**Kick-off: electric rod actuator with guide**

A national postal operator is re-equipping its sorting centres and has put out a tender for electric rod actuators. They push tote carriers sideways on rails and, at some stations, lift trays upright. We plan for 400 a year. The compressed-air cylinders now in use can't stop at chosen places.

Needs:

- Stroke 550 mm, top speed 700 mm/s, return to a taught place within 0.05 mm.
- Push 213 N continuously, and 370 N briefly near standstill.
- Move 35 kg carried on the customer's rails, or 8.3 kg upright. The upright load must stay up when power fails.
- The rod may not turn. Poor alignment puts up to 20 N across its tip at any extension.
- After a power cut it must know its place without a homing move.
- With the rod in: at most 960 mm long, 190 mm wide, 95 mm high and 12.5 kg. To the right, seen from in front of the rod end, the next lane leaves 50 mm from the rod's axis.
- Indoor halls up to 35 °C, paper dust, IP40. Regreasing from the left with all covers on.

Given interfaces:

- Rod axis 37 mm above the mounting face. Two rows of five bolts, 70 mm apart at 150 mm pitch, M5 from above or M6 from below. Two 5 mm pins in the right-hand row, 25 mm inside its end bolts.
- Rod tip: M20 male thread. Front flange: 45 mm h7 centring and four M6 on 44 x 40 mm, their middle 1 mm below the rod's axis.
- Cabinet drives: 48 V for a two-phase stepper, 4 A peak a phase, with a 24 V switched output and 5 V. The motor face is NEMA 23. Cables come from the front and may not move.

We have our own saws, lathes, mills, presses, sheet-metal and welding shops, and steady suppliers of castings, forgings, extrusions, mouldings, gears, heat treatment, grinding, plating, electronics and drive parts.

The designer's answer:

**One turn of the screw**

Force and speed settle the drive first. A small toothed pulley pulling the rod by a belt moves about 60 mm a turn, so 213 N needs 213 x 0.06 / 2π = 2.0 N m, more than the 1.9 N m that a 76 mm long NEMA 23 stepper holds at standstill. A ball screw gears it down. With 10 mm lead, 700 mm/s means 4,200 rpm, where a stepper has little torque left. With 40 mm lead, the 370 N peak needs 2.8 N m. I take 20 mm: 2,100 rpm, and at 85% efficiency 0.8 N m for 213 N and 1.4 N m for 370 N.

The screw is 16 mm in diameter with a 13.3 mm root. With the rod in, about 580 mm of it stands free ahead of the nut. As a cantilever that whips at about 1,700 rpm, below the running speed. So its free end carries an acetal support that turns in the rod's honed 26 mm bore. Grooves in it let air and grease past. With the end supported, the critical speed rises more than fourfold. A pair of 7201 angular-contact bearings, back to back, fixes the other end and takes thrust both ways.

**Guiding the rod under a 37 mm axis**

Fully out, the tip stands 663 mm ahead of the middle of the front bush, and the carriage's middle only 75 mm behind it. The overhanging rod and tip weigh about 23 N. With 20 N more at the tip, the moment at the bush is about 21 N m. If the carriage acts as a plain pivot, it takes 21 / 0.075 = 280 N and the bush about 320 N, which is 0.46 MPa on 35 x 20 mm. The bush has 0.09 mm of play, though, and until the rod takes that up the carriage holds about 25 N m alone. The rod is stainless tube, 35 mm outside, and bends about 0.3 mm at the tip.

For the guide I first look at a bought profile rail under the nut. Size 15 stands 24 mm high, but between a 6 mm floor and the nut's body there are 17 mm. A miniature rail goes in, but its ball rows lie about 12 mm apart. Tracks in the side walls lie 48 mm apart and carry the screw's torque with a quarter of the force: 1.4 N m / 0.048 m = 29 N. So the base is a channel with a hardened strip in each wall, and the carriage has two more facing them. Each side has 40 balls of 5 mm. They return through a bore in the carriage, and moulded caps turn them round at the ends.

Each groove is a gothic arch, so a ball touches at four points and takes load from any side. With the tip's moment on the carriage alone, I estimate up to 100 N on an end ball. The balls are chosen 0.004 mm larger than the track. Extruded walls can't hold that, so the grooves are ground last, with the strips already in the base and in the carriage. The price is that the carriage can't be drawn out in service without losing its balls.

The body is aluminium. The base's section is about 1,230 mm², or 2.3 kg over 704 mm. In steel it would weigh 4.5 kg more and break the mass limit.

**Folding the drive back**

From rod tip to base end I already have 828 mm. The motor unit with brake, encoder and plates is 185 mm long, so in line it passes 1,000 mm. On top it passes 95 mm of height. It goes on the left, parallel to the body, with its shaft to the rear. A 3 mm pitch belt, 9 mm wide, joins two 30-tooth pulleys. With 88 teeth the centres are 87 mm apart, which leaves 3 mm between motor housing and body. The belt carries 1.4 N m / 14.3 mm = 98 N at the peak.

The motor unit slides in slots, 3 mm inward to fit the belt and 1 mm outward to tension it. Only the motor's pulley has flanges, so the screw's pulley can be slid into the slack belt.

A 0.6 N m spring-applied brake sits on the motor's tail. It holds 2π x 0.6 / 0.02 = 188 N at the rod. The upright load with 3.3 kg of moving parts needs 114 N. It doesn't hold a 213 N push, and it acts through the belt, so a broken belt lets an upright load fall. Before this design is released, the brake must move to the screw and must also close by itself if the belt breaks; how far the load drops before it bites has to be tested. Its place is behind the screw's pulley, where the belt case can grow by 93 mm before it reaches the 960 mm limit. Still to be worked out are a longer screw end, a seat in the belt case, a way for the leads to the front cap, and new feet for the encoder, which stands on the brake. While its 24 V is on, a brake doesn't notice a broken belt, so a sensor on the screw has to cut that current as soon as screw and motor no longer turn together.

**Knowing the place after a power cut**

The stroke takes 27.5 turns. A battery-backed counter would need battery changes, so I use gears. A 20-tooth pinion on the motor's tail drives wheels of 19, 21 and 23 teeth, each with a magnet under a sensor on one board. The four phases repeat only after 19 x 21 x 23 = 9,177 turns, far more than needed. The magnets stand about 16 mm from the pinion's and would disturb its sensor, so a soft steel plate surrounds all four. I estimate 0.2° of error left, which is 0.2 / 360 x 20 = 0.011 mm at the rod.

Two connectors sit in the motor unit's front cap, one for power and one for data. The leads behind them have loops, so that the cap comes off. No cable moves.

**Making and joining 400 a year**

Base, cover, carriage and motor housing keep one section over their length, so they are extruded, sawn and machined where they mate. The plates and housings at the ends have pockets and bores on few axes and are milled. Return caps and guides have curved channels and are needed by the hundred, so they are moulded, with draft. The encoder wheels are turned and hobbed.

The strips go into the base and carriage and are ground. The base then stands on its front end, the carriage runs in with empty tracks, and the balls are fed down. Nut, screw and rod follow. The front housing is tightened with the rod out, which centres the bush. The bearing housing floats in the belt plate by 0.25 mm all round and is tightened with the carriage run back, so that the screw lines it up. The motor unit is built on the bench and fits with four screws. The cover has no screw beside the motor, so it comes off with the motor in place. For regreasing, the rod runs fully out and brings a nipple behind a plugged port in the cover's left side.

**Check against the brief**

- Stroke: met, 550 mm, with 2 mm more to the bumpers at each end.
- Push: met at low speed, 213 N and 370 N for 0.8 and 1.4 N m of the motor's 1.9 N m. The belt's rating for 98 N is to be confirmed.
- Speed: 2,100 rpm is well below the supported screw's critical speed of over 6,800 rpm; 700 mm/s with load is to be worked out from the motor's torque curve at 48 V, then tested. The motor's torque falls above some 300 mm/s, so full force and top speed are not had together.
- 35 kg on rails: met at low speed, where 213 N on 38 kg gives 5.6 m/s² before friction and the inertia of screw and rotor. To be tested at speed.
- 8.3 kg upright: lifting is met at low speed, 114 N of the 213 N. Holding without power is met, 188 N against 114 N, while the belt is whole. With a broken belt it is missed, and the load falls.
- Rod doesn't turn: met, the tracks take 1.4 N m with 29 N. 20 N across the tip: met by estimate, with the loads above at full extension and some 2,000 MPa under an end ball, where hardened tracks bear 4,200 MPa at rest; the tilted carriage is to be tested.
- Repeatability of 0.05 mm: not shown. For 10 K, 600 mm of screw grow by 0.07 mm, so the controller must correct for the screw's temperature; the model has no sensor for it yet. Play in nut and belt is to be added up, and the whole to be tested.
- Place known after a power cut: met, 27.5 of 9,177 turns, unless the belt jumps a tooth, since the encoder sits on the motor. The sensor still to come on the screw must catch that too.
- Size: met, 867 x 172 x 82.4 mm of 960 x 190 x 95 mm, with 41 of 50 mm to the right of the axis.
- Mass: met by estimate, 11.2 of 12.5 kg, without the longer belt case; to be weighed.
- IP40: to be tested. The cover's seams are 0.5 mm and must keep out a 1 mm wire, but a bowed cover can open them, so its bow must stay under 0.5 mm. Paper dust: wiper and lip seals are drawn; what passes them is to be tested.
- 35 °C: to be tested. Motor and brake give off about 16 W in the mean. The housing's 0.052 m² at 10 W/m²K runs some 30 K above the room, and the encoder some 40 K, which makes 75 °C; the drive stops at 80 °C. If it does so in the test, the brake's holding current must come down.
- Greasing from the left, given interfaces, still cables: met, with port and nipple in line at full stroke, the brief's sizes drawn, and both sockets on the fixed motor unit.

The bumpers take a few joules. A loaded crash at top speed brings 0.5 x 38 x 0.7² = 9 J, so the controller is set to keep the rod between 0 and 550 mm, 2 mm off the bumpers, and to slow it over the last 100 mm. From 700 mm/s that takes 0.7² / (2 x 0.1) = 2.45 m/s², or 93 N on 38 kg before the inertia of screw and rotor. The upright load on its way down takes more, 11.6 x (9.81 + 2.45) = 142 N. Whether the motor can brake that hard at top speed is to be tested; if not, the slowing must start earlier.

The model's brake still sits on the motor's tail, with nothing to close it if the belt breaks.

design.py (build123d, millimetres) builds the pieces and their assembly, and ends with product, the parts list, where each made piece names the folder of its shop programs. Its other words: bodies: what moves as one, the first standing still; joins: how the copies of a body hold; joints: a tree, each at 0 in the pose drawn; flexible: thin and springy; stops: copies that meet at the end of a range; couples: gears, screws, belts and cables; cables: drawn only; order: each copy with the way it comes from, and how far; show: about six seconds of the product at work; stands: false if it is held, hung or bolted down; mounted: what a wall, door or bench holds; in_place: wound, tied or threaded where it sits; yearly: how many are made in a year; spec: the ratings, loads, sizes and flows of such a product; drives: what moves each axis; tools: tool points with their payload; unit: two parts of one bought reducer or screw. Part 1 of 3:

FILE: design.py
"""Electric rod actuator with a built-in guide: size 82, stroke 550, lead 20, motor folded to the left, with brake.

In the product the front housing's face is x = 0, the rod runs out toward -x and the motor lies on +y; sizes named _POS
are distances behind that face. Each piece is built along its own z, which points toward the rod end, with x across the
body (away from the motor) and y up. Sections are lists of (x, y, corner radius), turned profiles lists of (diameter, z).
"""
import math

from build123d import *


def symmetric(half):
    """A whole section from its right half, which is given from the bottom up."""
    return half + [(-x, y, r) for x, y, r in reversed(half)]


def box(x0, y0, x1, y1, r=0):
    return [(x0, y0, r), (x1, y0, r), (x1, y1, r), (x0, y1, r)]


def inset(limits, by):
    x0, y0, x1, y1 = limits
    return x0 + by, y0 + by, x1 - by, y1 - by


def notched(limits, cut, r_notch, r_tip):
    """A rectangle with a square of side cut taken out of each corner."""
    x0, y0, x1, y1 = limits
    return [(x1 - cut, y0, r_tip), (x1 - cut, y0 + cut, r_notch), (x1, y0 + cut, r_tip),
            (x1, y1 - cut, r_tip), (x1 - cut, y1 - cut, r_notch), (x1 - cut, y1, r_tip),
            (x0 + cut, y1, r_tip), (x0 + cut, y1 - cut, r_notch), (x0, y1 - cut, r_tip),
            (x0, y0 + cut, r_tip), (x0 + cut, y0 + cut, r_notch), (x0 + cut, y0, r_tip)]


def corners_of(limits):
    return [(x, y) for x, y, _ in box(*limits)]


def pair(x, y):
    return [(x, y), (-x, y)]


def four(dx, dy, x=0, y=0):
    return corners_of((x - dx, y - dy, x + dx, y + dy))


def polar(radius, angle):
    return radius * math.cos(math.radians(angle)), radius * math.sin(math.radians(angle))


# ---------------------------------------------------------------- standard sizes
PITCH = {3: 0.5, 4: 0.7, 5: 0.8, 6: 1.0}  # ISO metric coarse
CLEARANCE = {3: 3.4, 4: 4.5, 5: 5.5, 6: 6.6}  # ISO 273 medium
COUNTERBORE = {4: (8, 4.4), 5: (9.5, 5.4), 6: (11, 6.5)}  # for ISO 4762 heads: diameter, depth
CAP_HEAD = {3: (5.5, 2.5), 4: (7, 3), 5: (8.5, 4), 6: (10, 5)}  # ISO 4762: diameter, key
BUTTON_HEAD = {3: (5.7, 1.65, 2), 4: (7.6, 2.2, 2.5), 5: (9.5, 2.75, 3)}  # ISO 7380: diameter, height, key
LEAD_IN = 0.5  # chamfer on seats and spigots
SLIP = 0.04  # taken off a spigot that is pushed in by hand
DOWEL_D, DOWEL_L, DOWEL_IN = 4, 12, 7

# ---------------------------------------------------------------- the whole
STROKE, OVERTRAVEL, LEAD = 550, 2, 20
LENGTH = STROKE + 317
WIDTH, CASE_W, CASE_H = 82, 172, 82.4
BODY_H, LEDGE_H, AXIS_H = 72, 32, 37
TIP_OUT = 100  # from the front face to the end of the tip, rod fully in
FRONT_T = 24
BELT_PLATE_T = 10
BELT_COVER_GRIP, BELT_COVER_SCREW = 24, 5  # the screws' heads are the rearmost points
BASE_END = LENGTH - TIP_OUT - BELT_COVER_SCREW - BELT_COVER_GRIP - BELT_PLATE_T
BASE_L = BASE_END - FRONT_T
CASE_POS = BASE_END + BELT_PLATE_T

# ---------------------------------------------------------------- guide
BALL_D, BALLS = 5, 40  # in each of the two circuits
BALL_X, BALL_H, TURN_R = 24, 12.5, 6
TURN_X, RETURN_X = BALL_X - TURN_R, BALL_X - 2 * TURN_R
RETURN_D = 5.5
ARCH_R, CONTACT = 2.7, 45  # each groove is a gothic arch: two arcs, which meet the ball at this angle above and below its middle
PRELOAD = 0.004  # the balls are chosen by grade to be this much larger than their track
ARCH_X, ARCH_Y = polar(ARCH_R - (BALL_D - PRELOAD) / 2, CONTACT)  # from the ball line to the arcs' centres
OIL_D, OIL_DEPTH = 2, 2.75  # a relief along the arch's bottom carries grease; its depth is from the ball line
RUN_IN = [(BALL_D + 0.6, 0), (BALL_D + 0.08, 1), (BALL_D - 0.04, 8)]  # a groove's end, chamfered and crowned, takes up each ball gradually
GUIDE_GAP = 0.5  # from the ball line to each strip's face
STRIP_T, STRIP_H, STRIP_BACK = 4, 7, 9
WALL_X, CARRIAGE_X = BALL_X + GUIDE_GAP, BALL_X - GUIDE_GAP
BEVEL_SLOPE = math.tan(math.radians(30))  # the base's strips are wedged in behind two bevels
STRIP_HALF = [(0, STRIP_H / 2), ((STRIP_BACK - STRIP_H) / 2 / BEVEL_SLOPE, STRIP_BACK / 2), (STRIP_T, STRIP_BACK / 2)]  # depth in the wall, half height
BASE_STRIP = [(GUIDE_GAP + x, side * y, 0) for side in (-1, 1) for x, y in STRIP_HALF[::-side]]
RECESS_H, RECESS_T, PAD_H = STRIP_BACK + 0.5, STRIP_T + 0.4, 6  # a strip bears only on the bevels and on a milled pad
DOVETAIL = [(0, STRIP_H / 2), ((RECESS_H - STRIP_H) / 2 / BEVEL_SLOPE, RECESS_H / 2), (RECESS_T, RECESS_H / 2), (RECESS_T, PAD_H / 2)]
LIP_LIFT = 0.3  # the upper lip is extruded this far open, and rolled down once the strip is in
BASE_STRIP_GAP, CARRIAGE_STRIP_GAP = 1, 0.05  # at each end, so that housings and caps seat on aluminium; the base's strips grow in hardening
BOND, GLUE_GROOVE_H, GLUE_GROOVE_T = 0.02, 3, 0.2  # a carriage strip seats on its recess's floor; the glue lies along its edges and in a groove behind it
SEAL_H, SEAL_X, BEAD_H, BEAD_SEAT, SEAL_NECK = 20.5, 21.5, 2.8, 2.4, 1.2  # the bead is as thin as the neck: its round seat squeezes it in height and leaves it room to bulge
SEAL_LIP = [(0, -SEAL_NECK / 2, 0), (2.6, -SEAL_NECK / 2, 0), (4.7, -1.8, 0), (5.1, -1.15, 0), (3, SEAL_NECK / 2, 0), (0, SEAL_NECK / 2, 0)]
SEAL_GROOVE_X = 27.2

# ---------------------------------------------------------------- base and cover
FLOOR_T, DATUM_H, SIDE_X = 6, 6, 40.5
MOUNT_X, MOUNT_PITCH, MOUNT_ROWS, MOUNT_LAST = 35, 150, 5, 40
MOUNT_HOLES = [(x, MOUNT_LAST + k * MOUNT_PITCH) for x in (-MOUNT_X, MOUNT_X) for k in range(MOUNT_ROWS)]  # x, distance from the rear end
MOUNT_D, MOUNT_SINK = 5.2, 6.4  # passes an M5 bolt from above
MOUNT_M, MOUNT_THREAD = 6, 14  # tapped from below, so that one hole serves both ways of bolting
LOCATE_D, LOCATE_DEPTH = 5, 6
LOCATE_HOLES = [(MOUNT_X, MOUNT_LAST + 25), (MOUNT_X, MOUNT_LAST + (MOUNT_ROWS - 1) * MOUNT_PITCH - 25)]
FRONT_SCREWS, FRONT_M, FRONT_THREAD = pair(33.5, 8) + pair(33.5, 24), 6, 14
REAR_SCREWS, REAR_M, REAR_THREAD = pair(33.5, 16.5) + pair(33.5, 27), 5, 13
DOWELS = pair(26, 4)  # locate the belt plate
COVER_X, COVER_IN, COVER_TOP, COVER_GAP = 29.5, 27.25, 2.5, 0.5
SLOT_X, SLOT_H, SLOT_WALL = 26, 62.5, 2  # the groove under each top edge
COVER_SECTION = symmetric([
    (SLOT_X - SLOT_WALL, BODY_H - COVER_TOP, 1), (SLOT_X - SLOT_WALL, SLOT_H - SLOT_WALL, 1), (COVER_IN, SLOT_H - SLOT_WALL, 0.5),
    (COVER_IN, LEDGE_H + COVER_GAP, 0.5), (COVER_X, LEDGE_H + COVER_GAP, 0.5), (COVER_X, SLOT_H, 0.5), (SLOT_X, SLOT_H, 0.5),
    (SLOT_X, BODY_H - COVER_TOP, 0.5), (COVER_X, BODY_H - COVER_TOP, 0.5), (COVER_X, BODY_H, 0.5)])
COVER_END_GAP = 0.3
COVER_L = BASE_L - 2 * COVER_END_GAP
COVER_M, COVER_HOLE, COVER_THREAD, COVER_SCREW_H, COVER_SCREW_IN = 5, 5.8, 7, 48, 9  # ISO 273 coarse
# Side, and distance behind the front face. The corner beside the motor unit has no screw, so that the cover comes off with the motor on
COVER_SCREWS = [(1, FRONT_T + COVER_SCREW_IN), (1, BASE_END - COVER_SCREW_IN), (-1, FRONT_T + COVER_SCREW_IN)]
PORT_D, PORT_SQUEEZE, PORT_PLUG_L, PORT_HEAD_D, PORT_HEAD = 6.5, 0.5, 2.4, 9, 1  # grease port in the cover's motor side, and its plug
SADDLE_X = COVER_IN - 0.2
SADDLE = [(SADDLE_X, 56.5, 2), (18.7, 65, 2)]  # the top of both blocks that carry the cover

# ---------------------------------------------------------------- front housing and rod
FRONT_X, FRONT_LIFT = 30, 0.5
FRONT_SECTION = symmetric([(SIDE_X, FRONT_LIFT, 0), (SIDE_X, LEDGE_H - FRONT_LIFT, 0), (FRONT_X, LEDGE_H - FRONT_LIFT, 0), (FRONT_X, BODY_H, 0)])
SPIGOT_SECTION, SPIGOT_L = symmetric([(SADDLE_X, LEDGE_H + 2, 2)] + SADDLE), 15
FLANGE_HOLES, FLANGE_M, FLANGE_THREAD = four(22, 20, 0, AXIS_H - 1), 6, 12
ROD_D, ROD_PASS, ROD_OUT = 35, 37, 36
ROD_BORE = 26  # honed H8, for the screw's support
BUSH_D, BUSH_L = 39, 20  # wrapped bush to ISO 3547
RING_D, RING_L, RING_IN, RING_BORE, RING_TIGHT = 45, 6, 3, 38, 0.09
RING_SPIGOT = RING_D - 0.02  # h7, where it stands out of the housing
WIPER_D, WIPER_L, WIPER_SQUEEZE = 42, 4.5, 0.6  # its free sizes are this much over the seat and under the rod
RING_OUTSIDE = [(RING_D - 0.6, 0), (RING_D + RING_TIGHT, 0.8), (RING_D + RING_TIGHT, RING_IN - 0.3), (RING_SPIGOT, RING_IN), (RING_SPIGOT, RING_L - LEAD_IN),
                (RING_SPIGOT - 2 * LEAD_IN, RING_L)]
RING_INSIDE = [(WIPER_D + 0.6, 0), (WIPER_D, 0.3), (WIPER_D, WIPER_L), (RING_BORE, WIPER_L), (RING_BORE, RING_L)]
WIPER_PROFILE = [(ROD_PASS, 0), (WIPER_D + WIPER_SQUEEZE, 0), (WIPER_D + WIPER_SQUEEZE, WIPER_L), (RING_BORE - 0.2, WIPER_L), (RING_BORE - 0.6, RING_L),
                 (ROD_D - WIPER_SQUEEZE, RING_L), (ROD_D - WIPER_SQUEEZE, RING_L - 0.8), (ROD_PASS, 2.5)]
BUMPER_D, BUMPER_L, BUMPER_POCKET = 10, 12, 9.4  # they can give over 4 mm at either end before metal meets metal
FRONT_BUMPERS, FRONT_BUMPER_IN = pair(16, 57), 7
REAR_BUMPERS, REAR_BUMPER_IN = [(0, AXIS_H + y) for y in (16, -16)], 4
FINE = 1.5  # pitch of the large threads
ROD_M, ROD_STUB, ROD_PILOT, RELIEF, ROD_RELIEF_D = 33, 18, 8, 3, 30.8  # into the carriage
TIP_M, TIP_STUB, TIP_RELIEF_D, TIP_SOCKET, TIP_CORE = 30, 17, 27.6, 19, 28.5  # the tip into the rod
TIP_COLLAR, TIP_NECK_D, TIP_NECK, SQUARE_AF, SQUARE_L = 6, 33, 4, 26, 14
TIP_D = ROD_D - 0.2  # so that the front housing can be drawn off over the tip
STUD_M, STUD_PITCH, STUD_PLAIN = 20, 2.5, 5
TIP_L = TIP_OUT - ROD_OUT
SQUARE_END = TIP_COLLAR + TIP_NECK + SQUARE_L
TIP_FRONT = [(STUD_M - 3.6, TIP_L), (STUD_M, TIP_L - 1.8), (STUD_M, SQUARE_END), (TIP_NECK_D - 2, SQUARE_END), (TIP_NECK_D, SQUARE_END - 1),
             (TIP_NECK_D, TIP_COLLAR), (TIP_D - 1, TIP_COLLAR), (TIP_D, TIP_COLLAR - LEAD_IN)]
TIP_REAR = [(TIP_M - 2.4, -TIP_STUB), (TIP_M, 1.2 - TIP_STUB), (TIP_M, 0), (TIP_D - 1, 0), (TIP_D, LEAD_IN)]

# ---------------------------------------------------------------- carriage and ball screw
CARRIAGE_L, CARRIAGE_LOW, CARRIAGE_TOP, CARRIAGE_VOID = 85, 7, 62, 27.2
CARRIAGE_FRONT = FRONT_T + SPIGOT_L + BUMPER_L - FRONT_BUMPER_IN + OVERTRAVEL + STROKE
CARRIAGE_REAR = CARRIAGE_FRONT + CARRIAGE_L
BASE_STRIP_L, CARRIAGE_STRIP_L = BASE_L - 2 * BASE_STRIP_GAP, CARRIAGE_L - 2 * CARRIAGE_STRIP_GAP
STRIP_SEAT_X, STRIP_SEAT_H = CARRIAGE_X - STRIP_T, STRIP_H + 2 * BOND
ROD_END = CARRIAGE_FRONT + ROD_PILOT + ROD_STUB
ROD_L = ROD_END + ROD_OUT
ROD_REAR = [(ROD_M - 2, 0), (ROD_M, 1), (ROD_M, ROD_STUB), (ROD_D - SLIP - 0.6, ROD_STUB), (ROD_D - SLIP, ROD_STUB + 0.3)]
ROD_FRONT = [(ROD_D - 1, ROD_L), (ROD_D - SLIP, ROD_L - 1)]
SCREW_D, TRACK_D, TRACK_PCD, TRACK_START = 16, 3.3, 16.6, 8  # the track of its 1/8 inch balls
NUT_D, NUT_BODY, NUT_FLANGE_D, NUT_FLANGE_T, NUT_FLATS, NUT_PCD = 28, 47, 48, 10, 40, 38  # DIN 69051 size 16
NUT_M, NUT_THREAD = 5, 12
NUT_SCREWS = [polar(NUT_PCD / 2, a) for a in (0, 45, 135, 180, 225, 315)]
GREASE_Z, GREASE_M, GREASE_WAY, PLUG_M, PLUG_THREAD = 25, 6, 21, 3, 4
NIPPLE_SEAT_D, NIPPLE_SINK = 12, 2  # the nipples are sunk, so that they run clear of a cover that is bowed
NIPPLE_X = CARRIAGE_X - NIPPLE_SINK
GREASE_WAYS = pair(RETURN_X - 3.5, GREASE_Z)  # they graze the return bores; a plug that is screwed home stays out of the balls' path
PORT_POS = CARRIAGE_REAR - GREASE_Z - STROKE  # the nipple stands behind the cover's port with the rod fully out
VENT_D, VENT_Z = 4, 51  # the rod breathes here as the screw leaves and enters it
CAP_L, CAP_H, CAP_X, CAP_DRAFT = 10.5, 9.6, 24.2, 0.6  # the return caps
CAP_DIP, CAP_DIP_X = 0.7, 13  # clears the flange of the ball nut
CAP_TOP = CAP_H / 2 - CAP_DIP
NOTCH_X, NOTCH_Y = 2.5, 2.5  # the floor of a notch in cap and retaining plate, by which they pass under the lower rear bumper
CAP_NOTCH = [(NOTCH_X + CAP_TOP - NOTCH_Y, CAP_TOP, 1), (NOTCH_X, NOTCH_Y, 2)]
CAP_SCREWS, CAP_M, CAP_HOLE, CAP_THREAD = pair(5.5, 0), 3, 3.2, 10  # ISO 273 fine
CAP_SEAT_D, CAP_SEAT = 7.5, 1.7  # round each end of a return bore; lips on cap and guide enter it, and line both up with the tracks
CAP_LIP_D, CAP_LIP = CAP_SEAT_D - SLIP, CAP_SEAT - 0.2
CAP_LIP_PROFILE = [(RETURN_D, 0), (CAP_LIP_D, 0), (CAP_LIP_D, 0.3 - CAP_LIP), (CAP_LIP_D - 0.6, -CAP_LIP), (RETURN_D, -CAP_LIP)]
CAP_CORES = [((-2.6, -3.3, 2.6, NOTCH_Y - 1.5), 8.5), ((8.3, -3.3, 11.5, 2.6), 3.8), ((-11.5, -3.3, -8.3, 2.6), 3.8)]  # limits, depth
TONGUE_D, TONGUE_START = 4.4, 4  # the scoop that lifts the balls out of the base's groove
GUIDE_R, GUIDE_H, GUIDE_PLAY = 4.5, 7, 0.1
RETAINING_T = 1.5
RETAINING_EDGE = [(CARRIAGE_X, CAP_TOP, 1), *CAP_NOTCH]  # both edges are alike, so that the plate fits either way up
RETAINING_OUTLINE = symmetric([(x, -y, r) for x, y, r in RETAINING_EDGE[::-1]] + RETAINING_EDGE)
SUPPORT_D, SUPPORT_L, SUPPORT_JOURNAL, SUPPORT_GROOVES, SUPPORT_GROOVE_D = ROD_BORE - 0.3, 10, 10, 8, 4
SUPPORT_PROFILE = [(SUPPORT_D - 2, SUPPORT_L), (SUPPORT_D, SUPPORT_L - 2.5), (SUPPORT_D, 2.5), (SUPPORT_D - 2, 0)]
SUPPORT_BORE = SUPPORT_JOURNAL - 0.1
CIRCLIP_Z = SUPPORT_L + 0.2
BEARING_BORE, BEARING_D, BEARING_W = 12, 32, 10  # 7201 angular contact; the pair stands back to back, and the lock nut closes its ground-in preload
HOUSING_FRONT = CARRIAGE_REAR + NUT_FLANGE_T + OVERTRAVEL + BUMPER_L - REAR_BUMPER_IN
HOUSING_L, HOUSING_WALL, HOUSING_BOSS_D, HOUSING_BOSS = BASE_END - HOUSING_FRONT, 6, 42, 5
HOUSING_SECTION = symmetric([(BALL_X, CARRIAGE_LOW, 2), (BALL_X, LEDGE_H + 2, 6), (SADDLE_X, LEDGE_H + 6, 2)] + SADDLE)
HOUSING_SCREWS, HOUSING_M, HOUSING_THREAD = four(17, 22, 0, AXIS_H), 5, 13
HOUSING_PASS = HOUSING_BOSS_D + 0.6  # the housing floats in the belt plate until the screw has lined it up
SHOULDER_D, SCREW_PASS = 26, 18
SHOULDER_POS = HOUSING_FRONT + HOUSING_WALL
SEAT_DEPTH = BASE_END + HOUSING_BOSS - SHOULDER_POS
RETAINER_M, RETAINER_PITCH, RETAINER_THREAD, RETAINER_NOSE, RETAINER_PINS, RETAINER_PIN_D = 36, FINE, 5.5, 1, pair(15, 0), 2.5
RETAINER_L = SEAT_DEPTH - 2 * BEARING_W
RETAINER_BORE = 25
RETAINER_PROFILE = [(BEARING_D - 1, RETAINER_L), (BEARING_D - 0.4, RETAINER_L - 0.3), (BEARING_D - 0.4, RETAINER_L - RETAINER_NOSE),
                    (RETAINER_M - 2, RETAINER_L - RETAINER_NOSE), (RETAINER_M, RETAINER_L - RETAINER_NOSE - 1), (RETAINER_M, 0)]
SPACER_D, SPACER_BORE, SPACER_L = 17, 12.1, 4
LOCK_AF, LOCK_L, LOCK_PITCH, LOCK_SCREW_Z = 19, 7, 1, 4
LOCK_POS = SHOULDER_POS + 2 * BEARING_W + SPACER_L
THREAD_L = 652
SUPPORT_POS = SHOULDER_POS - THREAD_L

# ---------------------------------------------------------------- belt drive
BELT_PITCH, BELT_W, BELT_TEETH, PULLEY_TEETH = 3, 9, 88, 30  # HTD 3M
CENTRES = (BELT_TEETH - PULLEY_TEETH) * BELT_PITCH / 2
MOTOR_X = -CENTRES
PULLEY_OD, PULLEY_FLANGE_D, PULLEY_FLANGE_T, PULLEY_FACE, PULLEY_HUB_D, PULLEY_HUB = 27.89, 32, 1.2, 10.3, 20, 7.5
PULLEY_L = PULLEY_HUB + 2 * PULLEY_FLANGE_T + PULLEY_FACE
SHAFT_D, SHAFT_FLAT = 8, 3.5  # both pulleys' shafts; from the axis to a flat
PULLEY_POS = CASE_POS + 0.5
BELT_POS = PULLEY_POS + PULLEY_FLANGE_T + PULLEY_FACE / 2
MOTOR_PULLEY_POS = PULLEY_POS - PULLEY_HUB
CASE = (WIDTH / 2 - CASE_W, FRONT_LIFT, WIDTH / 2, CASE_H)  # only the base touches the machine
BELT_PLATE_OUTLINE = box(CASE[0] + 0.5, FRONT_LIFT, SIDE_X, CASE_H - 1, 4.5)
BELT_COVER_D, BELT_COVER_WALL, BELT_COVER_R, BELT_COVER_EDGE = 26, 2.5, 5, 5
BELT_COVER_SCREWS = corners_of(inset(CASE, BELT_COVER_EDGE))
BELT_COVER_THREAD, BELT_COVER_SPARE = 7.3, 1.6  # blind, so that the plate's front stays shut
BELT_COVER_ROOM = notched(inset(CASE, BELT_COVER_WALL), 11.5, 6, 4.5)
BELT_COVER_BACK = notched(CASE, 2 * BELT_COVER_EDGE + 0.5, BELT_COVER_EDGE + 0.5, 0)
EARTH_HOLE, EARTH_M, EARTH_THREAD = (36, 55), 4, 6.5
SLIDE_OUT, SLIDE_IN = 1, 3  # travel of the motor unit, to tension and to fit the belt
SLOT_MID, SLOT_RUN = MOTOR_X + (SLIDE_IN - SLIDE_OUT) / 2, SLIDE_IN + SLIDE_OUT
WINDOW_D, TENSION_SCREWS, TENSION_M = 36, four(14, 24), 5

# ---------------------------------------------------------------- motor unit, about the motor's axis
UNIT = (-43, 2 - AXIS_H, 43, 80 - AXIS_H)
UNIT_R, UNIT_WALL, UNIT_BOSS, UNIT_EDGE, UNIT_M, UNIT_THREAD = 3, 2.5, 7, 5, 4, 12
UNIT_SCREWS = corners_of(inset(UNIT, UNIT_EDGE))
UNIT_ROOM = notched(inset(UNIT, UNIT_WALL), UNIT_BOSS, 4.5, 1)
PILOT_H = 2
UNIT_PILOT = notched(inset(UNIT, UNIT_WALL + 0.35), UNIT_BOSS, 4.85, 1)  # enters the motor housing
MOTOR_PLATE_T, MOTOR_FLOOR, MOTOR_POCKET, MOTOR_PASS = 14, 8, box(-29, -29, 29, 29, 5), 24
HOOK_X, HOOK_M, HOOK_THREAD = -8, 4, 7  # tapped hole for the spring scale that tensions the belt
MOTOR_HOUSING_L, END_CAP_T, END_CAP_PANEL, END_CAP_NOTCH = 160, 11, 2.3, 4
END_CAP_FACE = notched(UNIT, 2 * UNIT_EDGE, 5, 0)
END_CAP_ROOM = notched(inset(UNIT, UNIT_WALL + 3), UNIT_BOSS + 0.5, 3, 4.2)
MOTOR_HOUSING_POS = BASE_END - MOTOR_PLATE_T
END_CAP_POS = MOTOR_HOUSING_POS - MOTOR_HOUSING_L
PANEL_POS = END_CAP_POS - END_CAP_T
BOND_SCREW = (24, 128)  # frame earth in the housing's inner wall: height over the axis, distance from its rear end
TERMINAL_T, BARREL_D, SERRATED_T = 0.75, 3.3, 0.6  # its ring terminal, and a washer that bites through the anodising
MOTOR_POS = BASE_END - MOTOR_FLOOR
MOTOR_SIDE, MOTOR_L, MOTOR_FLANGE, MOTOR_REAR, MOTOR_BOSS_D, MOTOR_BOSS = 56.4, 76, 5, 14, 38.1, 1.6  # NEMA 23
MOTOR_SCREWS, MOTOR_M = four(47.14 / 2, 47.14 / 2), 5
MOTOR_SHAFT_L, MOTOR_LEADS_Z, TAIL_D, TAIL_END_D, TAIL_FLAT = 28, 68, 6, 4, 1.5
BRAKE_D, BRAKE_L, BRAKE_FLANGE, BRAKE_LEADS_Z, DISC_T, AIR_GAP = 46, 28, 3, 16, 4, 0.3
BRAKE_SCREWS = [polar(20, a) for a in (30, 150, 270)]
KEY_B, KEY_L, KEY_DEPTH = 2, 8, 1.2  # DIN 6885
SIGNAL_AT, SIGNAL_H, SIGNAL_PINS = (-21, 5), 17, [(5.08 * k, 0) for k in (-1.5, -0.5, 0.5, 1.5)]
POWER_AT, POWER_H, POWER_PINS = (13, 4), 38, [(x, 8 * k) for k in (1.5, 0.5, -0.5, -1.5) for x in (-3.25, 3.25)]
SOCKET_W, SOCKET_R, SOCKET_OUT, SOCKET_IN, SOCKET_LATCH, EAR_W, EAR_H, PIN_IN = 24, 1.5, 6, 17, 2.55, 14, 6.5, 20
CUT_OUTS = [box(x - SOCKET_W / 2 - 0.1, y - h / 2 - 0.1, x + SOCKET_W / 2 + 0.1, y + h / 2 + 0.1, SOCKET_R + 0.1)
            for (x, y), h in ((SIGNAL_AT, SIGNAL_H), (POWER_AT, POWER_H))]

# ---------------------------------------------------------------- absolute encoder
# A pinion on the motor's tail turns three gears; from the phases of the four magnets the board tells 9,177 turns apart.
MODULE, BACKLASH, PINION_TEETH = 0.8, 0.1, 20
GEARS = {19: 90, 21: 210, 23: 330}  # teeth: direction from the pinion
GEAR_AT = {teeth: polar(MODULE * (teeth + PINION_TEETH) / 2, angle) for teeth, angle in GEARS.items()}
ENCODER_SIDE, ENCODER_R, ENCODER_FEET, ENCODER_T, FOOT_D = 54, 4, 4, 6, 7
ENCODER_PASS = 8  # reamed; a setting sleeve in it centres the plate on the motor's tail
LUG_Y, LUG_W, LUG_T, LUG_HOLE = 33.5, 12, 1.5, 8  # holds the grommet that keeps the leads off the gears
ENCODER_SQUARE = box(*inset((0, 0, 0, 0), -ENCODER_SIDE / 2), ENCODER_R)
ENCODER_OUTLINE = symmetric(ENCODER_SQUARE[1:3] + [(LUG_W / 2, ENCODER_SIDE / 2, 6), (LUG_W / 2, LUG_Y + LUG_W / 2, 5)])
ENCODER_Z = MOTOR_L + BRAKE_L + ENCODER_FEET + ENCODER_T  # the face that the gears run on, from the motor's flange
GEAR_FLOAT, GEAR_FROM, GEAR_TO, GEAR_TOP = 0.15, 0.5, 4, 12
PIVOT_D, JOURNAL_D, JOURNAL_L, THRUST_D, CUP_D = 4, 3.9, 8.2, 7, 9
CLIP_D, CLIP_GROOVE, CLIP_T = 3.2, 0.7, 0.6  # DIN 6799
CLIP_Z = -ENCODER_T - GEAR_FLOAT - CLIP_T
PINION_HUB_D, PINION_SCREW_Z = 10, 6.5
MAGNET_D, MAGNET_H, MAGNET_GLUED = 5, 2, 5.1
MAGNET_PRESSED = MAGNET_D - 0.1  # a gear's pocket is tight, also when warm, so that its magnet keeps its angle
RIM_D, RIM_BORE, RIM_H = 6.2, 4.2, 0.4  # a gear's rim, staked hot over its magnet
STANDOFFS, STANDOFF_L, BOARD_SPACER_L, BOARD_T, BOARD_HOLE = four(22, 22), GEAR_TOP - MAGNET_H, 3, 1.6, 3.2
SHIELD_T, SHIELD_GAP = MAGNET_H, 0.5  # soft steel round all four magnets; what still reaches the motor's sensor is 0.2 degrees, 0.01 mm at the rod
SHIELD_HOLES = [((0, 0), PINION_HUB_D + 2 * SHIELD_GAP), *[(at, CUP_D + 2 * SHIELD_GAP) for at in GEAR_AT.values()], *[(at, BOARD_HOLE) for at in STANDOFFS]]
BOARD_POS = MOTOR_POS - ENCODER_Z - STANDOFF_L - SHIELD_T - BOARD_SPACER_L - BOARD_T
HEADER_AT, HEADER_PITCH, HEADER_H, PLUG_H = (-15, 11), 2, 6, 8.5


# ================================================================ sketches and features that recur
UP = (Align.CENTER, Align.CENTER, Align.MIN)
DOWN = (Align.CENTER, Align.CENTER, Align.MAX)
Z = (0, 0, 1)


def section(corners, z=0):
    """The sketch of a section, at height z."""
    with BuildSketch(Plane.XY.offset(z)) as sketch:
        Polygon(*[(x, y) for x, y, _ in corners], align=None)
        for x, y, radius in corners:
            if radius:
                fillet(sketch.vertices().sort_by_distance((x, y, 0))[0], radius)
    return sketch.sketch


def profile(points):
    """The sketch of a turned profile, ready to revolve about z."""
    with BuildSketch(Plane.XZ) as sketch:
        Polygon(*[(d / 2, z) for d, z in points], align=None)
    return sketch.sketch


def groove(d, z0, z1, outside):
    return profile([(d, z0), (outside, z0), (outside, z1), (d, z1)])


def toothed(teeth):
    """The sketch of an involute wheel of 20 degrees with a tooth on +x, on the lower face of the encoder's gears."""
    pitch = MODULE * teeth / 2
    base, root, tip = pitch * math.cos(math.radians(20)), pitch - 1.25 * MODULE, pitch + MODULE

    def roll(r):
        angle = math.acos(min(base / r, 1))
        return math.tan(angle) - angle

    def point(r, k, side):
        return polar(r, 360 * k / teeth + side * math.degrees((math.pi * MODULE / 2 - BACKLASH) / (2 * pitch) + roll(pitch) - roll(r)))

    with BuildSketch(Plane.XY.offset(GEAR_FROM)) as sketch:
        with BuildLine():
            for k in range(teeth):
                for side in (-1, 1):
                    Line(point(root, k, side), point(base, k, side))
                    ThreePointArc(point(base, k, side), point(pitch, k, side), point(tip, k, side))
                ThreePointArc(point(tip, k, -1), point(tip, k, 0), point(tip, k, 1))
                ThreePointArc(point(root, k, 1), point(root, k + 0.5, 0), point(root, k + 1, -1))
        make_face()
    return sketch.sketch


def from_front(z, spots):
    return Locations(*[(x, y, z) for x, y in spots])


def from_rear(z, spots):
    return Locations(*[Location((x, y, z), (180, 0, 0)) for x, y in spots])


def from_side(x, y, z):
    return Locations(Location((x, y, z), (0, math.copysign(90, x), 0)))


def from_sides(x, y, z):
    return Locations(Location((x, y, z), (0, 90, 0)), Location((-x, y, z), (0, -90, 0)))


def from_above(y, spots):
    return Locations(*[Location((x, y, z), (-90, 0, 0)) for x, z in spots])


def from_below(y, spots):
    return Locations(*[Location((x, y, z), (90, 0, 0)) for x, z in spots])


def hole(d, depth, lead_in=0):
    Cylinder(d / 2, depth, align=DOWN, mode=Mode.SUBTRACT)
    if lead_in:
        Cone(d / 2, d / 2 + lead_in, lead_in, align=DOWN, mode=Mode.SUBTRACT)


def tapped_hole(m, depth, spare=3):
    """A blind thread, with its core hole so many pitches deeper."""
    hole(m, depth)
    hole(m - PITCH[m], depth + spare * PITCH[m])


def counterbored_hole(m, through):
    hole(CLEARANCE[m], through)
    hole(*COUNTERBORE[m])


def dowel_hole(d, depth):
    """Reamed H7, with the drilled hole a millimetre deeper."""
    hole(d, depth, 0.3)
    hole(d - 0.2, depth + 1)


def spigot(d, length):
    """A round boss under z = 0 with a lead-in."""
    return profile([(0, 0), (d, 0), (d, LEAD_IN - length), (d - 2 * LEAD_IN, -length), (0, -length)])


# ================================================================ body
def base_section(lift=0, stock=0):
    """With the lips over the raceways lifted, and stock on the underside, the datum edges and the pads behind the raceways."""
    pad = [(STRIP_T - stock, PAD_H / 2)]
    seat = [(WALL_X + x, BALL_H + side * y + (lift if (x, side) == (0, 1) else 0), 0) for side in (1, -1) for x, y in (DOVETAIL + pad)[::side]]
    return symmetric([
        (WIDTH / 2 + stock, -stock, 0), (WIDTH / 2 + stock, DATUM_H - stock, 0), (SIDE_X, DATUM_H + 0.5, 0), (SIDE_X, LEDGE_H, 0.5), (WALL_X, LEDGE_H, 0.5),
        (WALL_X, SEAL_H + 1.8, 0.5), (SEAL_GROOVE_X, SEAL_H + 0.6, 0.5), (SEAL_GROOVE_X, SEAL_H - 0.8, 0.5), (WALL_X, SEAL_H - 2.6 + lift, 0.5),
        *seat, (WALL_X, FLOOR_T, 0.8)])


def channel(corners):
    with BuildPart() as base:
        extrude(section(corners), BASE_L, dir=Z)
        with from_below(0, MOUNT_HOLES):
            hole(MOUNT_M, MOUNT_THREAD)
        with from_above(LEDGE_H, MOUNT_HOLES):
            hole(MOUNT_D, LEDGE_H, (MOUNT_SINK - MOUNT_D) / 2)
        with from_below(0, LOCATE_HOLES):
            hole(LOCATE_D, LOCATE_DEPTH, 0.3)
        with from_front(BASE_L, FRONT_SCREWS):
            tapped_hole(FRONT_M, FRONT_THREAD)
        with from_rear(0, REAR_SCREWS):
            tapped_hole(REAR_M, REAR_THREAD)
        with from_rear(0, DOWELS):
            hole(DOWEL_D, DOWEL_IN + 1, 0.3)
    return base.part


def make_base():
    return channel(base_section())


def ball_track(side, length):
    """The room in a strip that lies on that side of the ball line: the gothic arch, its relief, and a run-in at each end."""
    with BuildPart() as track:
        with BuildSketch():
            with Locations((-side * ARCH_X, ARCH_Y)):
                Circle(ARCH_R)
            with Locations((-side * ARCH_X, -ARCH_Y)):
                Circle(ARCH_R, mode=Mode.INTERSECT)
            with Locations((side * (OIL_DEPTH - OIL_D / 2), 0)):
                Circle(OIL_D / 2)
        extrude(amount=length)
        run_in = [(0, 0), *RUN_IN, (0, RUN_IN[-1][1])]
        revolve(profile(run_in), Axis.Z)
        revolve(profile([(d, length - z) for d, z in run_in[::-1]]), Axis.Z)
    return track.part


def make_base_raceway():
    """About the ball line. Both grooves are ground in one holding, from the base's underside and datum edge, once the lips are rolled down."""
    with BuildPart() as strip:
        extrude(section(BASE_STRIP), BASE_STRIP_L, dir=Z)
        add(ball_track(1, BASE_STRIP_L), mode=Mode.SUBTRACT)
    return strip.part


def make_cover():
    with BuildPart() as cover:
        extrude(section(COVER_SECTION), COVER_L, dir=Z)
        for side, pos in COVER_SCREWS:
            with from_side(side * COVER_X, COVER_SCREW_H, BASE_END - COVER_END_GAP - pos):
                hole(COVER_HOLE, COVER_X - COVER_IN)
        with from_side(-COVER_X, AXIS_H, BASE_END - COVER_END_GAP - PORT_POS):
            hole(PORT_D, COVER_X - COVER_IN)
    return cover.part


def make_front_housing():
    """It has no dowels: it is tightened with the rod fully out, which centres the bush."""
    with BuildPart() as housing:
        extrude(section(FRONT_SECTION), FRONT_T, dir=Z)
        extrude(section(SPIGOT_SECTION, -SPIGOT_L), SPIGOT_L, dir=Z)
        with from_front(FRONT_T, [(0, AXIS_H)]):
            hole(ROD_PASS, FRONT_T + SPIGOT_L)
            hole(RING_D, RING_IN, 0.3)
        with from_front(FRONT_T - RING_IN, [(0, AXIS_H)]):
            hole(BUSH_D, BUSH_L, LEAD_IN)
        with from_front(FRONT_T, FRONT_SCREWS):
            counterbored_hole(FRONT_M, FRONT_T)
        with from_front(FRONT_T, FLANGE_HOLES):
            tapped_hole(FLANGE_M, FLANGE_THREAD)
        with from_rear(-SPIGOT_L, FRONT_BUMPERS):
            hole(BUMPER_POCKET, FRONT_BUMPER_IN, 0.3)
        with from_sides(SADDLE_X, COVER_SCREW_H, -COVER_SCREW_IN):
            tapped_hole(COVER_M, COVER_THREAD)
    return housing.part


def make_front_ring():
    """Holds the wiper, and centres the optional mounting flange."""
    with BuildPart() as ring:
        revolve(profile(RING_OUTSIDE + RING_INSIDE[::-1]), Axis.Z)
    return ring.part


def make_bumper():
    with BuildPart() as bumper:
        Cylinder(BUMPER_D / 2, BUMPER_L, align=UP)
    return bumper.part


def make_bearing_housing():
    with BuildPart() as housing:
        with Locations((0, AXIS_H)):
            Cylinder(HOUSING_BOSS_D / 2, HOUSING_BOSS, align=DOWN)
        chamfer(housing.edges().group_by(Axis.Z)[0], LEAD_IN)
        extrude(section(HOUSING_SECTION), HOUSING_L, dir=Z)
        with from_rear(-HOUSING_BOSS, [(0, AXIS_H)]):
            hole(SCREW_PASS, HOUSING_BOSS + HOUSING_L)
            hole(SHOULDER_D, SEAT_DEPTH + 1)
            hole(BEARING_D, SEAT_DEPTH)
            hole(RETAINER_M, RETAINER_THREAD)
        with from_rear(RETAINER_THREAD - HOUSING_BOSS, [(0, AXIS_H)]):
            hole(RETAINER_M - RETAINER_PITCH, 2 * RETAINER_PITCH)
        with from_rear(RETAINER_THREAD + 2 * RETAINER_PITCH - HOUSING_BOSS, [(0, AXIS_H)]):
            hole(BEARING_D, 1, 0.3)
        with from_rear(0, HOUSING_SCREWS):
            tapped_hole(HOUSING_M, HOUSING_THREAD)
        with from_front(HOUSING_L, REAR_BUMPERS):
            hole(BUMPER_POCKET, REAR_BUMPER_IN, 0.3)
        with from_side(SADDLE_X, COVER_SCREW_H, COVER_SCREW_IN):
            tapped_hole(COVER_M, COVER_THREAD)
    return housing.part


def make_bearing_retainer():
    with BuildPart() as retainer:
        revolve(profile([(RETAINER_BORE, RETAINER_L)] + RETAINER_PROFILE + [(RETAINER_BORE, 0)]), Axis.Z)
        with from_rear(0, RETAINER_PINS):  # for a pin spanner
            hole(RETAINER_PIN_D, RETAINER_L / 2)
    return retainer.part


def make_spacer():
    with BuildPart() as spacer:
        Cylinder(SPACER_D / 2, SPACER_L, align=UP)
        Hole(SPACER_BORE / 2)
        chamfer(spacer.edges().filter_by(GeomType.CIRCLE).group_by(Axis.Z)[-1], 0.3)
    return spacer.part


def make_lock_nut():
    """About its seating face. A brass set screw locks it on the thread."""
    with BuildPart() as nut:
        with BuildSketch():
            RegularPolygon(LOCK_AF / 2, 6, major_radius=False)
        extrude(amount=LOCK_L)
        revolve(profile([(BEARING_BORE, 0), (LOCK_AF, 0), (LOCK_AF + 4, 1), (LOCK_AF + 4, LOCK_L - 1), (LOCK_AF, LOCK_L), (BEARING_BORE, LOCK_L)]), Axis.Z, mode=Mode.INTERSECT)
        with Locations(radial(90, LOCK_AF / 2, LOCK_SCREW_Z)):
            hole(3, LOCK_AF / 2)
    return nut.part


# ================================================================ carriage and rod
def carriage_profile(stock=0):
    """The section of the carriage, with stock in the seats of its strips."""
    with BuildSketch() as sketch:
        add(section(symmetric([(CARRIAGE_X, CARRIAGE_LOW, 0.5), (CARRIAGE_X, CARRIAGE_TOP, 4)])))
        with Locations(*pair(CARRIAGE_X, BALL_H)):
            Rectangle(2 * (STRIP_T - stock), STRIP_SEAT_H - 2 * stock, mode=Mode.SUBTRACT)
            Rectangle(2 * (STRIP_T + GLUE_GROOVE_T), GLUE_GROOVE_H, mode=Mode.SUBTRACT)
        with Locations((0, AXIS_H)):
            Circle(CARRIAGE_VOID / 2, mode=Mode.SUBTRACT)
        with Locations(*pair(RETURN_X, BALL_H)):
            Circle(RETURN_D / 2, mode=Mode.SUBTRACT)
        with Locations(*pair(SEAL_X, SEAL_H)):
            Circle(BEAD_SEAT / 2, mode=Mode.SUBTRACT)
        with Locations(*pair(CARRIAGE_X, SEAL_H)):
            Rectangle(2 * (CARRIAGE_X - SEAL_X), SEAL_NECK + 0.2, mode=Mode.SUBTRACT)
    return sketch.sketch


def make_carriage():
    with BuildPart() as carriage:
        extrude(carriage_profile(), CARRIAGE_L, dir=Z)
        with from_rear(0, [(0, AXIS_H)]):
            hole(NUT_D, CARRIAGE_L, LEAD_IN)
        with from_rear(0, [(x, AXIS_H + y) for x, y in NUT_SCREWS]):
            tapped_hole(NUT_M, NUT_THREAD)
        with from_front(CARRIAGE_L, [(0, AXIS_H)]):
            hole(ROD_D, ROD_PILOT, LEAD_IN)
            hole(ROD_M, ROD_PILOT + ROD_STUB + 1)
            hole(ROD_M - FINE, ROD_PILOT + ROD_STUB + 1 + 2 * FINE)
        with from_front(CARRIAGE_L, [(x, BALL_H) for x, _ in CAP_SCREWS]):
            tapped_hole(CAP_M, CAP_THREAD)
        with from_rear(0, [(x, BALL_H) for x, _ in CAP_SCREWS]):
            tapped_hole(CAP_M, CAP_THREAD)
        for end, z, below in ((from_front, CARRIAGE_L, -CAP_SEAT), (from_rear, 0, CAP_SEAT)):
            with end(z, pair(RETURN_X, BALL_H)):
                hole(CAP_SEAT_D, CAP_SEAT, 0.3)
            with end(z + below, pair(RETURN_X, BALL_H)):
                hole(RETURN_D, 1, 0.3)
        with from_above(CARRIAGE_TOP, [(0, VENT_Z)]):
            hole(VENT_D, CARRIAGE_TOP - AXIS_H)
        with from_sides(CARRIAGE_X, AXIS_H, GREASE_Z):  # each inlet opens into the groove round the nut
            hole(NIPPLE_SEAT_D, NIPPLE_SINK)
            hole(GREASE_M, CARRIAGE_X)
        with from_below(CARRIAGE_LOW, GREASE_WAYS):  # which also feeds both return bores
            hole(PLUG_M - PITCH[PLUG_M], GREASE_WAY)
            hole(PLUG_M, PLUG_THREAD)
    return carriage.part


def make_carriage_raceway():
    """About the ball line. Both grooves are ground in one holding, from the nut's seat, once the strips are bonded in."""
    with BuildPart() as strip:
        extrude(section(box(-GUIDE_GAP - STRIP_T, -STRIP_H / 2, -GUIDE_GAP, STRIP_H / 2)), CARRIAGE_STRIP_L, dir=Z)
        add(ball_track(-1, CARRIAGE_STRIP_L), mode=Mode.SUBTRACT)
    return strip.part


def lip_seal_profile():
    with BuildSketch() as sketch:
        SlotOverall(BEAD_H, SEAL_NECK, rotation=90)
        add(section(SEAL_LIP))
    return sketch.sketch


def make_lip_seal():
    with BuildPart() as seal:
        extrude(lip_seal_profile(), CARRIAGE_L, dir=Z)
    return seal.part


def guide_seat(play):
    """The blank of a return guide, half a drum about y with drafted ends; with play, its seat in the cap."""
    with BuildPart() as seat:
        extrude(section(box(-GUIDE_R - 1, -GUIDE_H / 2 - play, GUIDE_R + 1, GUIDE_H / 2 + play)), GUIDE_R + 1, dir=Z, taper=1)
        Cylinder(GUIDE_R + play, 2 * GUIDE_H, rotation=(90, 0, 0), mode=Mode.INTERSECT)
    return seat.part


def ball_turns():
    """The room that the balls and the two return guides take in a return cap."""
    with BuildPart() as room:
        with BuildSketch(Plane.XY):
            SlotCenterToCenter(2 * TURN_R, RETURN_D)
            split(bisect_by=Plane.YZ, keep=Keep.TOP)
        revolve(axis=Axis.Y, revolution_arc=-180)
        add(guide_seat(GUIDE_PLAY))
    return [room.part.moved(Location((x, 0, 0))) for x in (-TURN_X, TURN_X)]


def cap_outline():
    return symmetric([(CAP_X, -CAP_H / 2, 0.5), (CAP_X, CAP_H / 2, 0.5), (CAP_DIP_X + 2, CAP_H / 2, 2), (CAP_DIP_X, CAP_TOP, 2), *CAP_NOTCH])


def cap_core(limits, depth):
    """A core-out of a return cap, open to its outer face."""
    with BuildPart() as core:
        extrude(section(box(*limits, 1), CAP_L), depth, dir=(0, 0, -1), taper=1)
        fillet(core.edges().group_by(Axis.Z)[0], 0.6)
    return core.part


def cap_lips():
    """The cap's share of the ring round each return bore: all but the side where the guide lies."""
    with BuildPart() as lips:
        revolve(profile(CAP_LIP_PROFILE), Axis.Z)
        Box(CAP_LIP_D, RETURN_D, CAP_LIP, align=(Align.MIN, Align.CENTER, Align.MAX), mode=Mode.SUBTRACT)
        split(bisect_by=Plane.YZ.offset(TURN_R - GUIDE_R - GUIDE_PLAY), keep=Keep.BOTTOM)
    return [lips.part.moved(Location((x, 0, 0), (0, 0, turn))) for x, turn in ((RETURN_X, 0), (-RETURN_X, 180))]


def make_return_cap():
    with BuildPart() as cap:
        extrude(section(cap_outline()), CAP_L, dir=Z, taper=CAP_DRAFT)
        add(cap_lips())
        with from_front(TONGUE_START, pair(BALL_X, 0)):
            Cone(TONGUE_D / 2, TONGUE_D / 2 - 0.1, CAP_L - TONGUE_START, align=UP)
        add(ball_turns(), mode=Mode.SUBTRACT)
        add([cap_core(*core) for core in CAP_CORES], mode=Mode.SUBTRACT)
        with Locations(*CAP_SCREWS):
            Cone(CAP_HOLE / 2, CAP_HOLE / 2 + 0.1, CAP_L, align=UP, mode=Mode.SUBTRACT)
    return cap.part


def make_return_guide():
    """Its lip, on -x, closes the ring round the return bore."""
    with BuildPart() as lip:
        revolve(profile(CAP_LIP_PROFILE), Axis.Z)
        split(bisect_by=Plane.YZ.offset(TURN_R - GUIDE_R), keep=Keep.TOP)
    with BuildPart() as guide:
        add(guide_seat(0))
        Torus(TURN_R, RETURN_D / 2, rotation=(90, 0, 0), mode=Mode.SUBTRACT)
        with Locations((-TURN_R, 0)):
            add(lip.part)
    return guide.part


def make_retaining_plate():
    with BuildPart() as plate:
        extrude(section(RETAINING_OUTLINE), RETAINING_T, dir=Z)
        with from_front(RETAINING_T, CAP_SCREWS):
            hole(CLEARANCE[CAP_M], RETAINING_T)
    return plate.part


def make_rod():
    with BuildPart() as rod:
        revolve(profile([(ROD_BORE + 1, 0)] + ROD_REAR + ROD_FRONT[::-1] + [(ROD_BORE, ROD_L), (ROD_BORE, LEAD_IN)]), Axis.Z)
        revolve(groove(ROD_RELIEF_D, ROD_STUB - RELIEF, ROD_STUB, ROD_D), Axis.Z, mode=Mode.SUBTRACT)
        with from_front(ROD_L, [(0, 0)]):
            hole(TIP_M, TIP_SOCKET, 0.3)
            hole(TIP_CORE, TIP_SOCKET + 3 * FINE)
    return rod.part


def make_rod_tip():
    with BuildPart() as tip:
        revolve(profile([(0, TIP_L)] + TIP_FRONT + TIP_REAR[::-1] + [(0, -TIP_STUB)]), Axis.Z)
        revolve(groove(TIP_RELIEF_D, -RELIEF, 0, ROD_D), Axis.Z, mode=Mode.SUBTRACT)
        with BuildSketch(Plane.XY.offset(SQUARE_END)):  # spanner flats
            Circle(ROD_D)
            Rectangle(SQUARE_AF, SQUARE_AF, mode=Mode.SUBTRACT)
        extrude(amount=-SQUARE_L, mode=Mode.SUBTRACT)
    return tip.part


def make_screw_support():
    """Turns with the screw in the rod's honed, greased bore, under about 4 N, and keeps it from whipping; the grooves pass the air and carry grease."""
    with BuildPart() as support:
        revolve(profile([(0, SUPPORT_L)] + SUPPORT_PROFILE + [(0, 0)]), Axis.Z)
        with Locations((0, 0, SUPPORT_L)):
            hole(SUPPORT_BORE, SUPPORT_L, LEAD_IN)
            with PolarLocations(SUPPORT_D / 2 - 0.5, SUPPORT_GROOVES):
                hole(SUPPORT_GROOVE_D, SUPPORT_L)
    return support.part

# ================================================================ belt case and motor unit
def make_belt_plate():
    with BuildPart() as plate:
        extrude(section(BELT_PLATE_OUTLINE), BELT_PLATE_T, dir=Z)
        with BuildSketch():
            with Locations((SLOT_MID, AXIS_H)):
                SlotCenterToCenter(SLOT_RUN, WINDOW_D)
                with Locations(*TENSION_SCREWS):
                    SlotCenterToCenter(SLOT_RUN, CLEARANCE[TENSION_M])
        extrude(amount=BELT_PLATE_T, mode=Mode.SUBTRACT)
        chamfer(plate.faces().sort_by(Axis.Z)[-1].inner_wires().sort_by(SortBy.LENGTH)[-1].edges(), LEAD_IN)
        with from_front(BELT_PLATE_T, [(0, AXIS_H)]):
            hole(HOUSING_PASS, BELT_PLATE_T, LEAD_IN)
        with from_front(BELT_PLATE_T, DOWELS):
            dowel_hole(DOWEL_D, BELT_PLATE_T)
        with from_rear(0, REAR_SCREWS + HOUSING_SCREWS):
            counterbored_hole(REAR_M, BELT_PLATE_T)
        with from_rear(0, BELT_COVER_SCREWS):
            tapped_hole(BELT_COVER_SCREW, BELT_COVER_THREAD, BELT_COVER_SPARE)
        with from_front(BELT_PLATE_T, [EARTH_HOLE]):
            tapped_hole(EARTH_M, EARTH_THREAD, 2)
    return plate.part


def make_belt_cover():
    with BuildPart() as cover:
        extrude(section(box(*CASE, BELT_COVER_R), -BELT_COVER_D), BELT_COVER_D, dir=Z)
        extrude(section(BELT_COVER_ROOM, BELT_COVER_WALL - BELT_COVER_D), BELT_COVER_D, dir=Z, mode=Mode.SUBTRACT)
        with BuildSketch(Plane.XY.offset(-BELT_COVER_GRIP)):  # corner seats of the screws' heads
            add(section(box(*CASE)))
            add(section(BELT_COVER_BACK), mode=Mode.SUBTRACT)
        extrude(amount=BELT_COVER_GRIP - BELT_COVER_D, mode=Mode.SUBTRACT)
        with from_front(0, BELT_COVER_SCREWS):
            hole(CLEARANCE[BELT_COVER_SCREW], BELT_COVER_D)
    return cover.part


def make_motor_plate():
    with BuildPart() as plate:
        revolve(spigot(WINDOW_D - 0.1, PILOT_H), Axis.Z)  # slides in the belt plate's window
        extrude(section(box(*UNIT, UNIT_R)), MOTOR_PLATE_T, dir=Z)
        extrude(section(UNIT_PILOT, MOTOR_PLATE_T), PILOT_H, dir=Z)
        extrude(section(MOTOR_POCKET, MOTOR_FLOOR), MOTOR_PLATE_T, dir=Z, mode=Mode.SUBTRACT)
        with from_front(MOTOR_FLOOR, [(0, 0)]):
            hole(MOTOR_BOSS_D + 0.1, MOTOR_BOSS + 0.4, 0.3)
            hole(MOTOR_PASS, MOTOR_FLOOR + PILOT_H)
        with from_front(MOTOR_FLOOR, MOTOR_SCREWS + TENSION_SCREWS):
            hole(MOTOR_M, MOTOR_FLOOR)
        with from_rear(0, UNIT_SCREWS):
            counterbored_hole(UNIT_M, MOTOR_PLATE_T)
        with from_above(UNIT[3], [(HOOK_X, MOTOR_PLATE_T / 2)]):
            tapped_hole(HOOK_M, HOOK_THREAD)
    return plate.part


def motor_housing_profile():
    with BuildSketch() as sketch:
        add(section(box(*UNIT, UNIT_R)))
        add(section(UNIT_ROOM), mode=Mode.SUBTRACT)
    return sketch.sketch


def make_motor_housing():
    with BuildPart() as housing:
        extrude(motor_housing_profile(), MOTOR_HOUSING_L, dir=Z)
        with from_front(MOTOR_HOUSING_L, UNIT_SCREWS):
            tapped_hole(UNIT_M, UNIT_THREAD)
        with from_rear(0, UNIT_SCREWS):
            tapped_hole(UNIT_M, UNIT_THREAD)
        with Locations(Location((UNIT[2], *BOND_SCREW), (0, 90, 0))):
            hole(CLEARANCE[3], UNIT_WALL)
    return housing.part


def make_end_cap():
    with BuildPart() as cap:
        extrude(section(box(*UNIT, UNIT_R)), END_CAP_T, dir=Z)
        extrude(section(UNIT_PILOT, -PILOT_H), PILOT_H, dir=Z)
        extrude(section(END_CAP_ROOM, -PILOT_H), PILOT_H + END_CAP_T - END_CAP_PANEL, dir=Z, mode=Mode.SUBTRACT)
        with BuildSketch(Plane.XY.offset(END_CAP_T)):  # corner seats of the screws' heads
            add(section(box(*UNIT)))
            add(section(END_CAP_FACE), mode=Mode.SUBTRACT)
        extrude(amount=-END_CAP_NOTCH, mode=Mode.SUBTRACT)
        for cut_out in CUT_OUTS:
            extrude(section(cut_out), END_CAP_T, dir=Z, mode=Mode.SUBTRACT)
        with from_rear(0, UNIT_SCREWS):
            hole(CLEARANCE[UNIT_M], END_CAP_T)
    return cap.part


# ================================================================ encoder
def make_encoder_plate():
    """About the face that the gears run on."""
    with BuildPart() as plate:
        extrude(section(ENCODER_SQUARE, -ENCODER_T), ENCODER_T, dir=Z)
        extrude(section(ENCODER_OUTLINE, -LUG_T), LUG_T, dir=Z)
        with from_front(-ENCODER_T, BRAKE_SCREWS):
            Cylinder(FOOT_D / 2, ENCODER_FEET, align=DOWN)
        with from_front(0, BRAKE_SCREWS):
            hole(CLEARANCE[3], ENCODER_T + ENCODER_FEET)
        with from_front(0, GEAR_AT.values()):
            hole(PIVOT_D, ENCODER_T, 0.3)
        with from_front(0, STANDOFFS):
            hole(3, ENCODER_T)
        hole(ENCODER_PASS, ENCODER_T, 0.3)
        with from_front(0, [(0, LUG_Y)]):
            hole(LUG_HOLE, LUG_T)
    return plate.part


def make_encoder_pinion():
    with BuildPart() as pinion:
        extrude(toothed(PINION_TEETH), GEAR_TO - GEAR_FROM, dir=Z)
        with Locations((0, 0, GEAR_TOP)):
            Cylinder(PINION_HUB_D / 2, GEAR_TOP - GEAR_TO, align=DOWN)
            hole(TAIL_END_D, GEAR_TOP)
            hole(MAGNET_GLUED, MAGNET_H, 0.3)
        with from_below(-PINION_HUB_D / 2, [(0, PINION_SCREW_Z)]):
            hole(3, PINION_HUB_D / 2)
    return pinion.part


def encoder_gear(teeth, rim_bore=RIM_BORE, rim_h=RIM_H):
    with BuildPart() as gear:
        revolve(profile([(0, -JOURNAL_L), (JOURNAL_D - 2 * LEAD_IN, -JOURNAL_L), (JOURNAL_D, LEAD_IN - JOURNAL_L), (JOURNAL_D, GEAR_FLOAT),
                         (THRUST_D, GEAR_FLOAT), (THRUST_D, GEAR_FROM), (0, GEAR_FROM)]), Axis.Z)
        revolve(groove(CLIP_D, CLIP_Z, CLIP_Z + CLIP_GROOVE, PIVOT_D), Axis.Z, mode=Mode.SUBTRACT)
        extrude(toothed(teeth), GEAR_TO - GEAR_FROM, dir=Z)
        with Locations((0, 0, GEAR_TOP)):
            Cylinder(CUP_D / 2, GEAR_TOP - GEAR_TO, align=DOWN)
            hole(MAGNET_PRESSED, MAGNET_H)
        revolve(groove(rim_bore, GEAR_TOP, GEAR_TOP + rim_h, RIM_D), Axis.Z)
    return gear.part


def make_encoder_gear_19():
    return encoder_gear(19)


def make_encoder_gear_21():
    return encoder_gear(21)


def make_encoder_gear_23():
    return encoder_gear(23)


def make_magnet_shield():
    """Shorts each magnet's stray field before it reaches the neighbours' sensors."""
    with BuildPart() as shield:
        extrude(section(ENCODER_SQUARE), SHIELD_T, dir=Z)
        for at, d in SHIELD_HOLES:
            with from_front(SHIELD_T, [at]):
                hole(d, SHIELD_T)
    return shield.part


def make_encoder_board():
    with BuildPart() as board:
        extrude(section(ENCODER_SQUARE), BOARD_T, dir=Z)
        with from_front(BOARD_T, STANDOFFS):
            hole(BOARD_HOLE, BOARD_T)
    return board.part
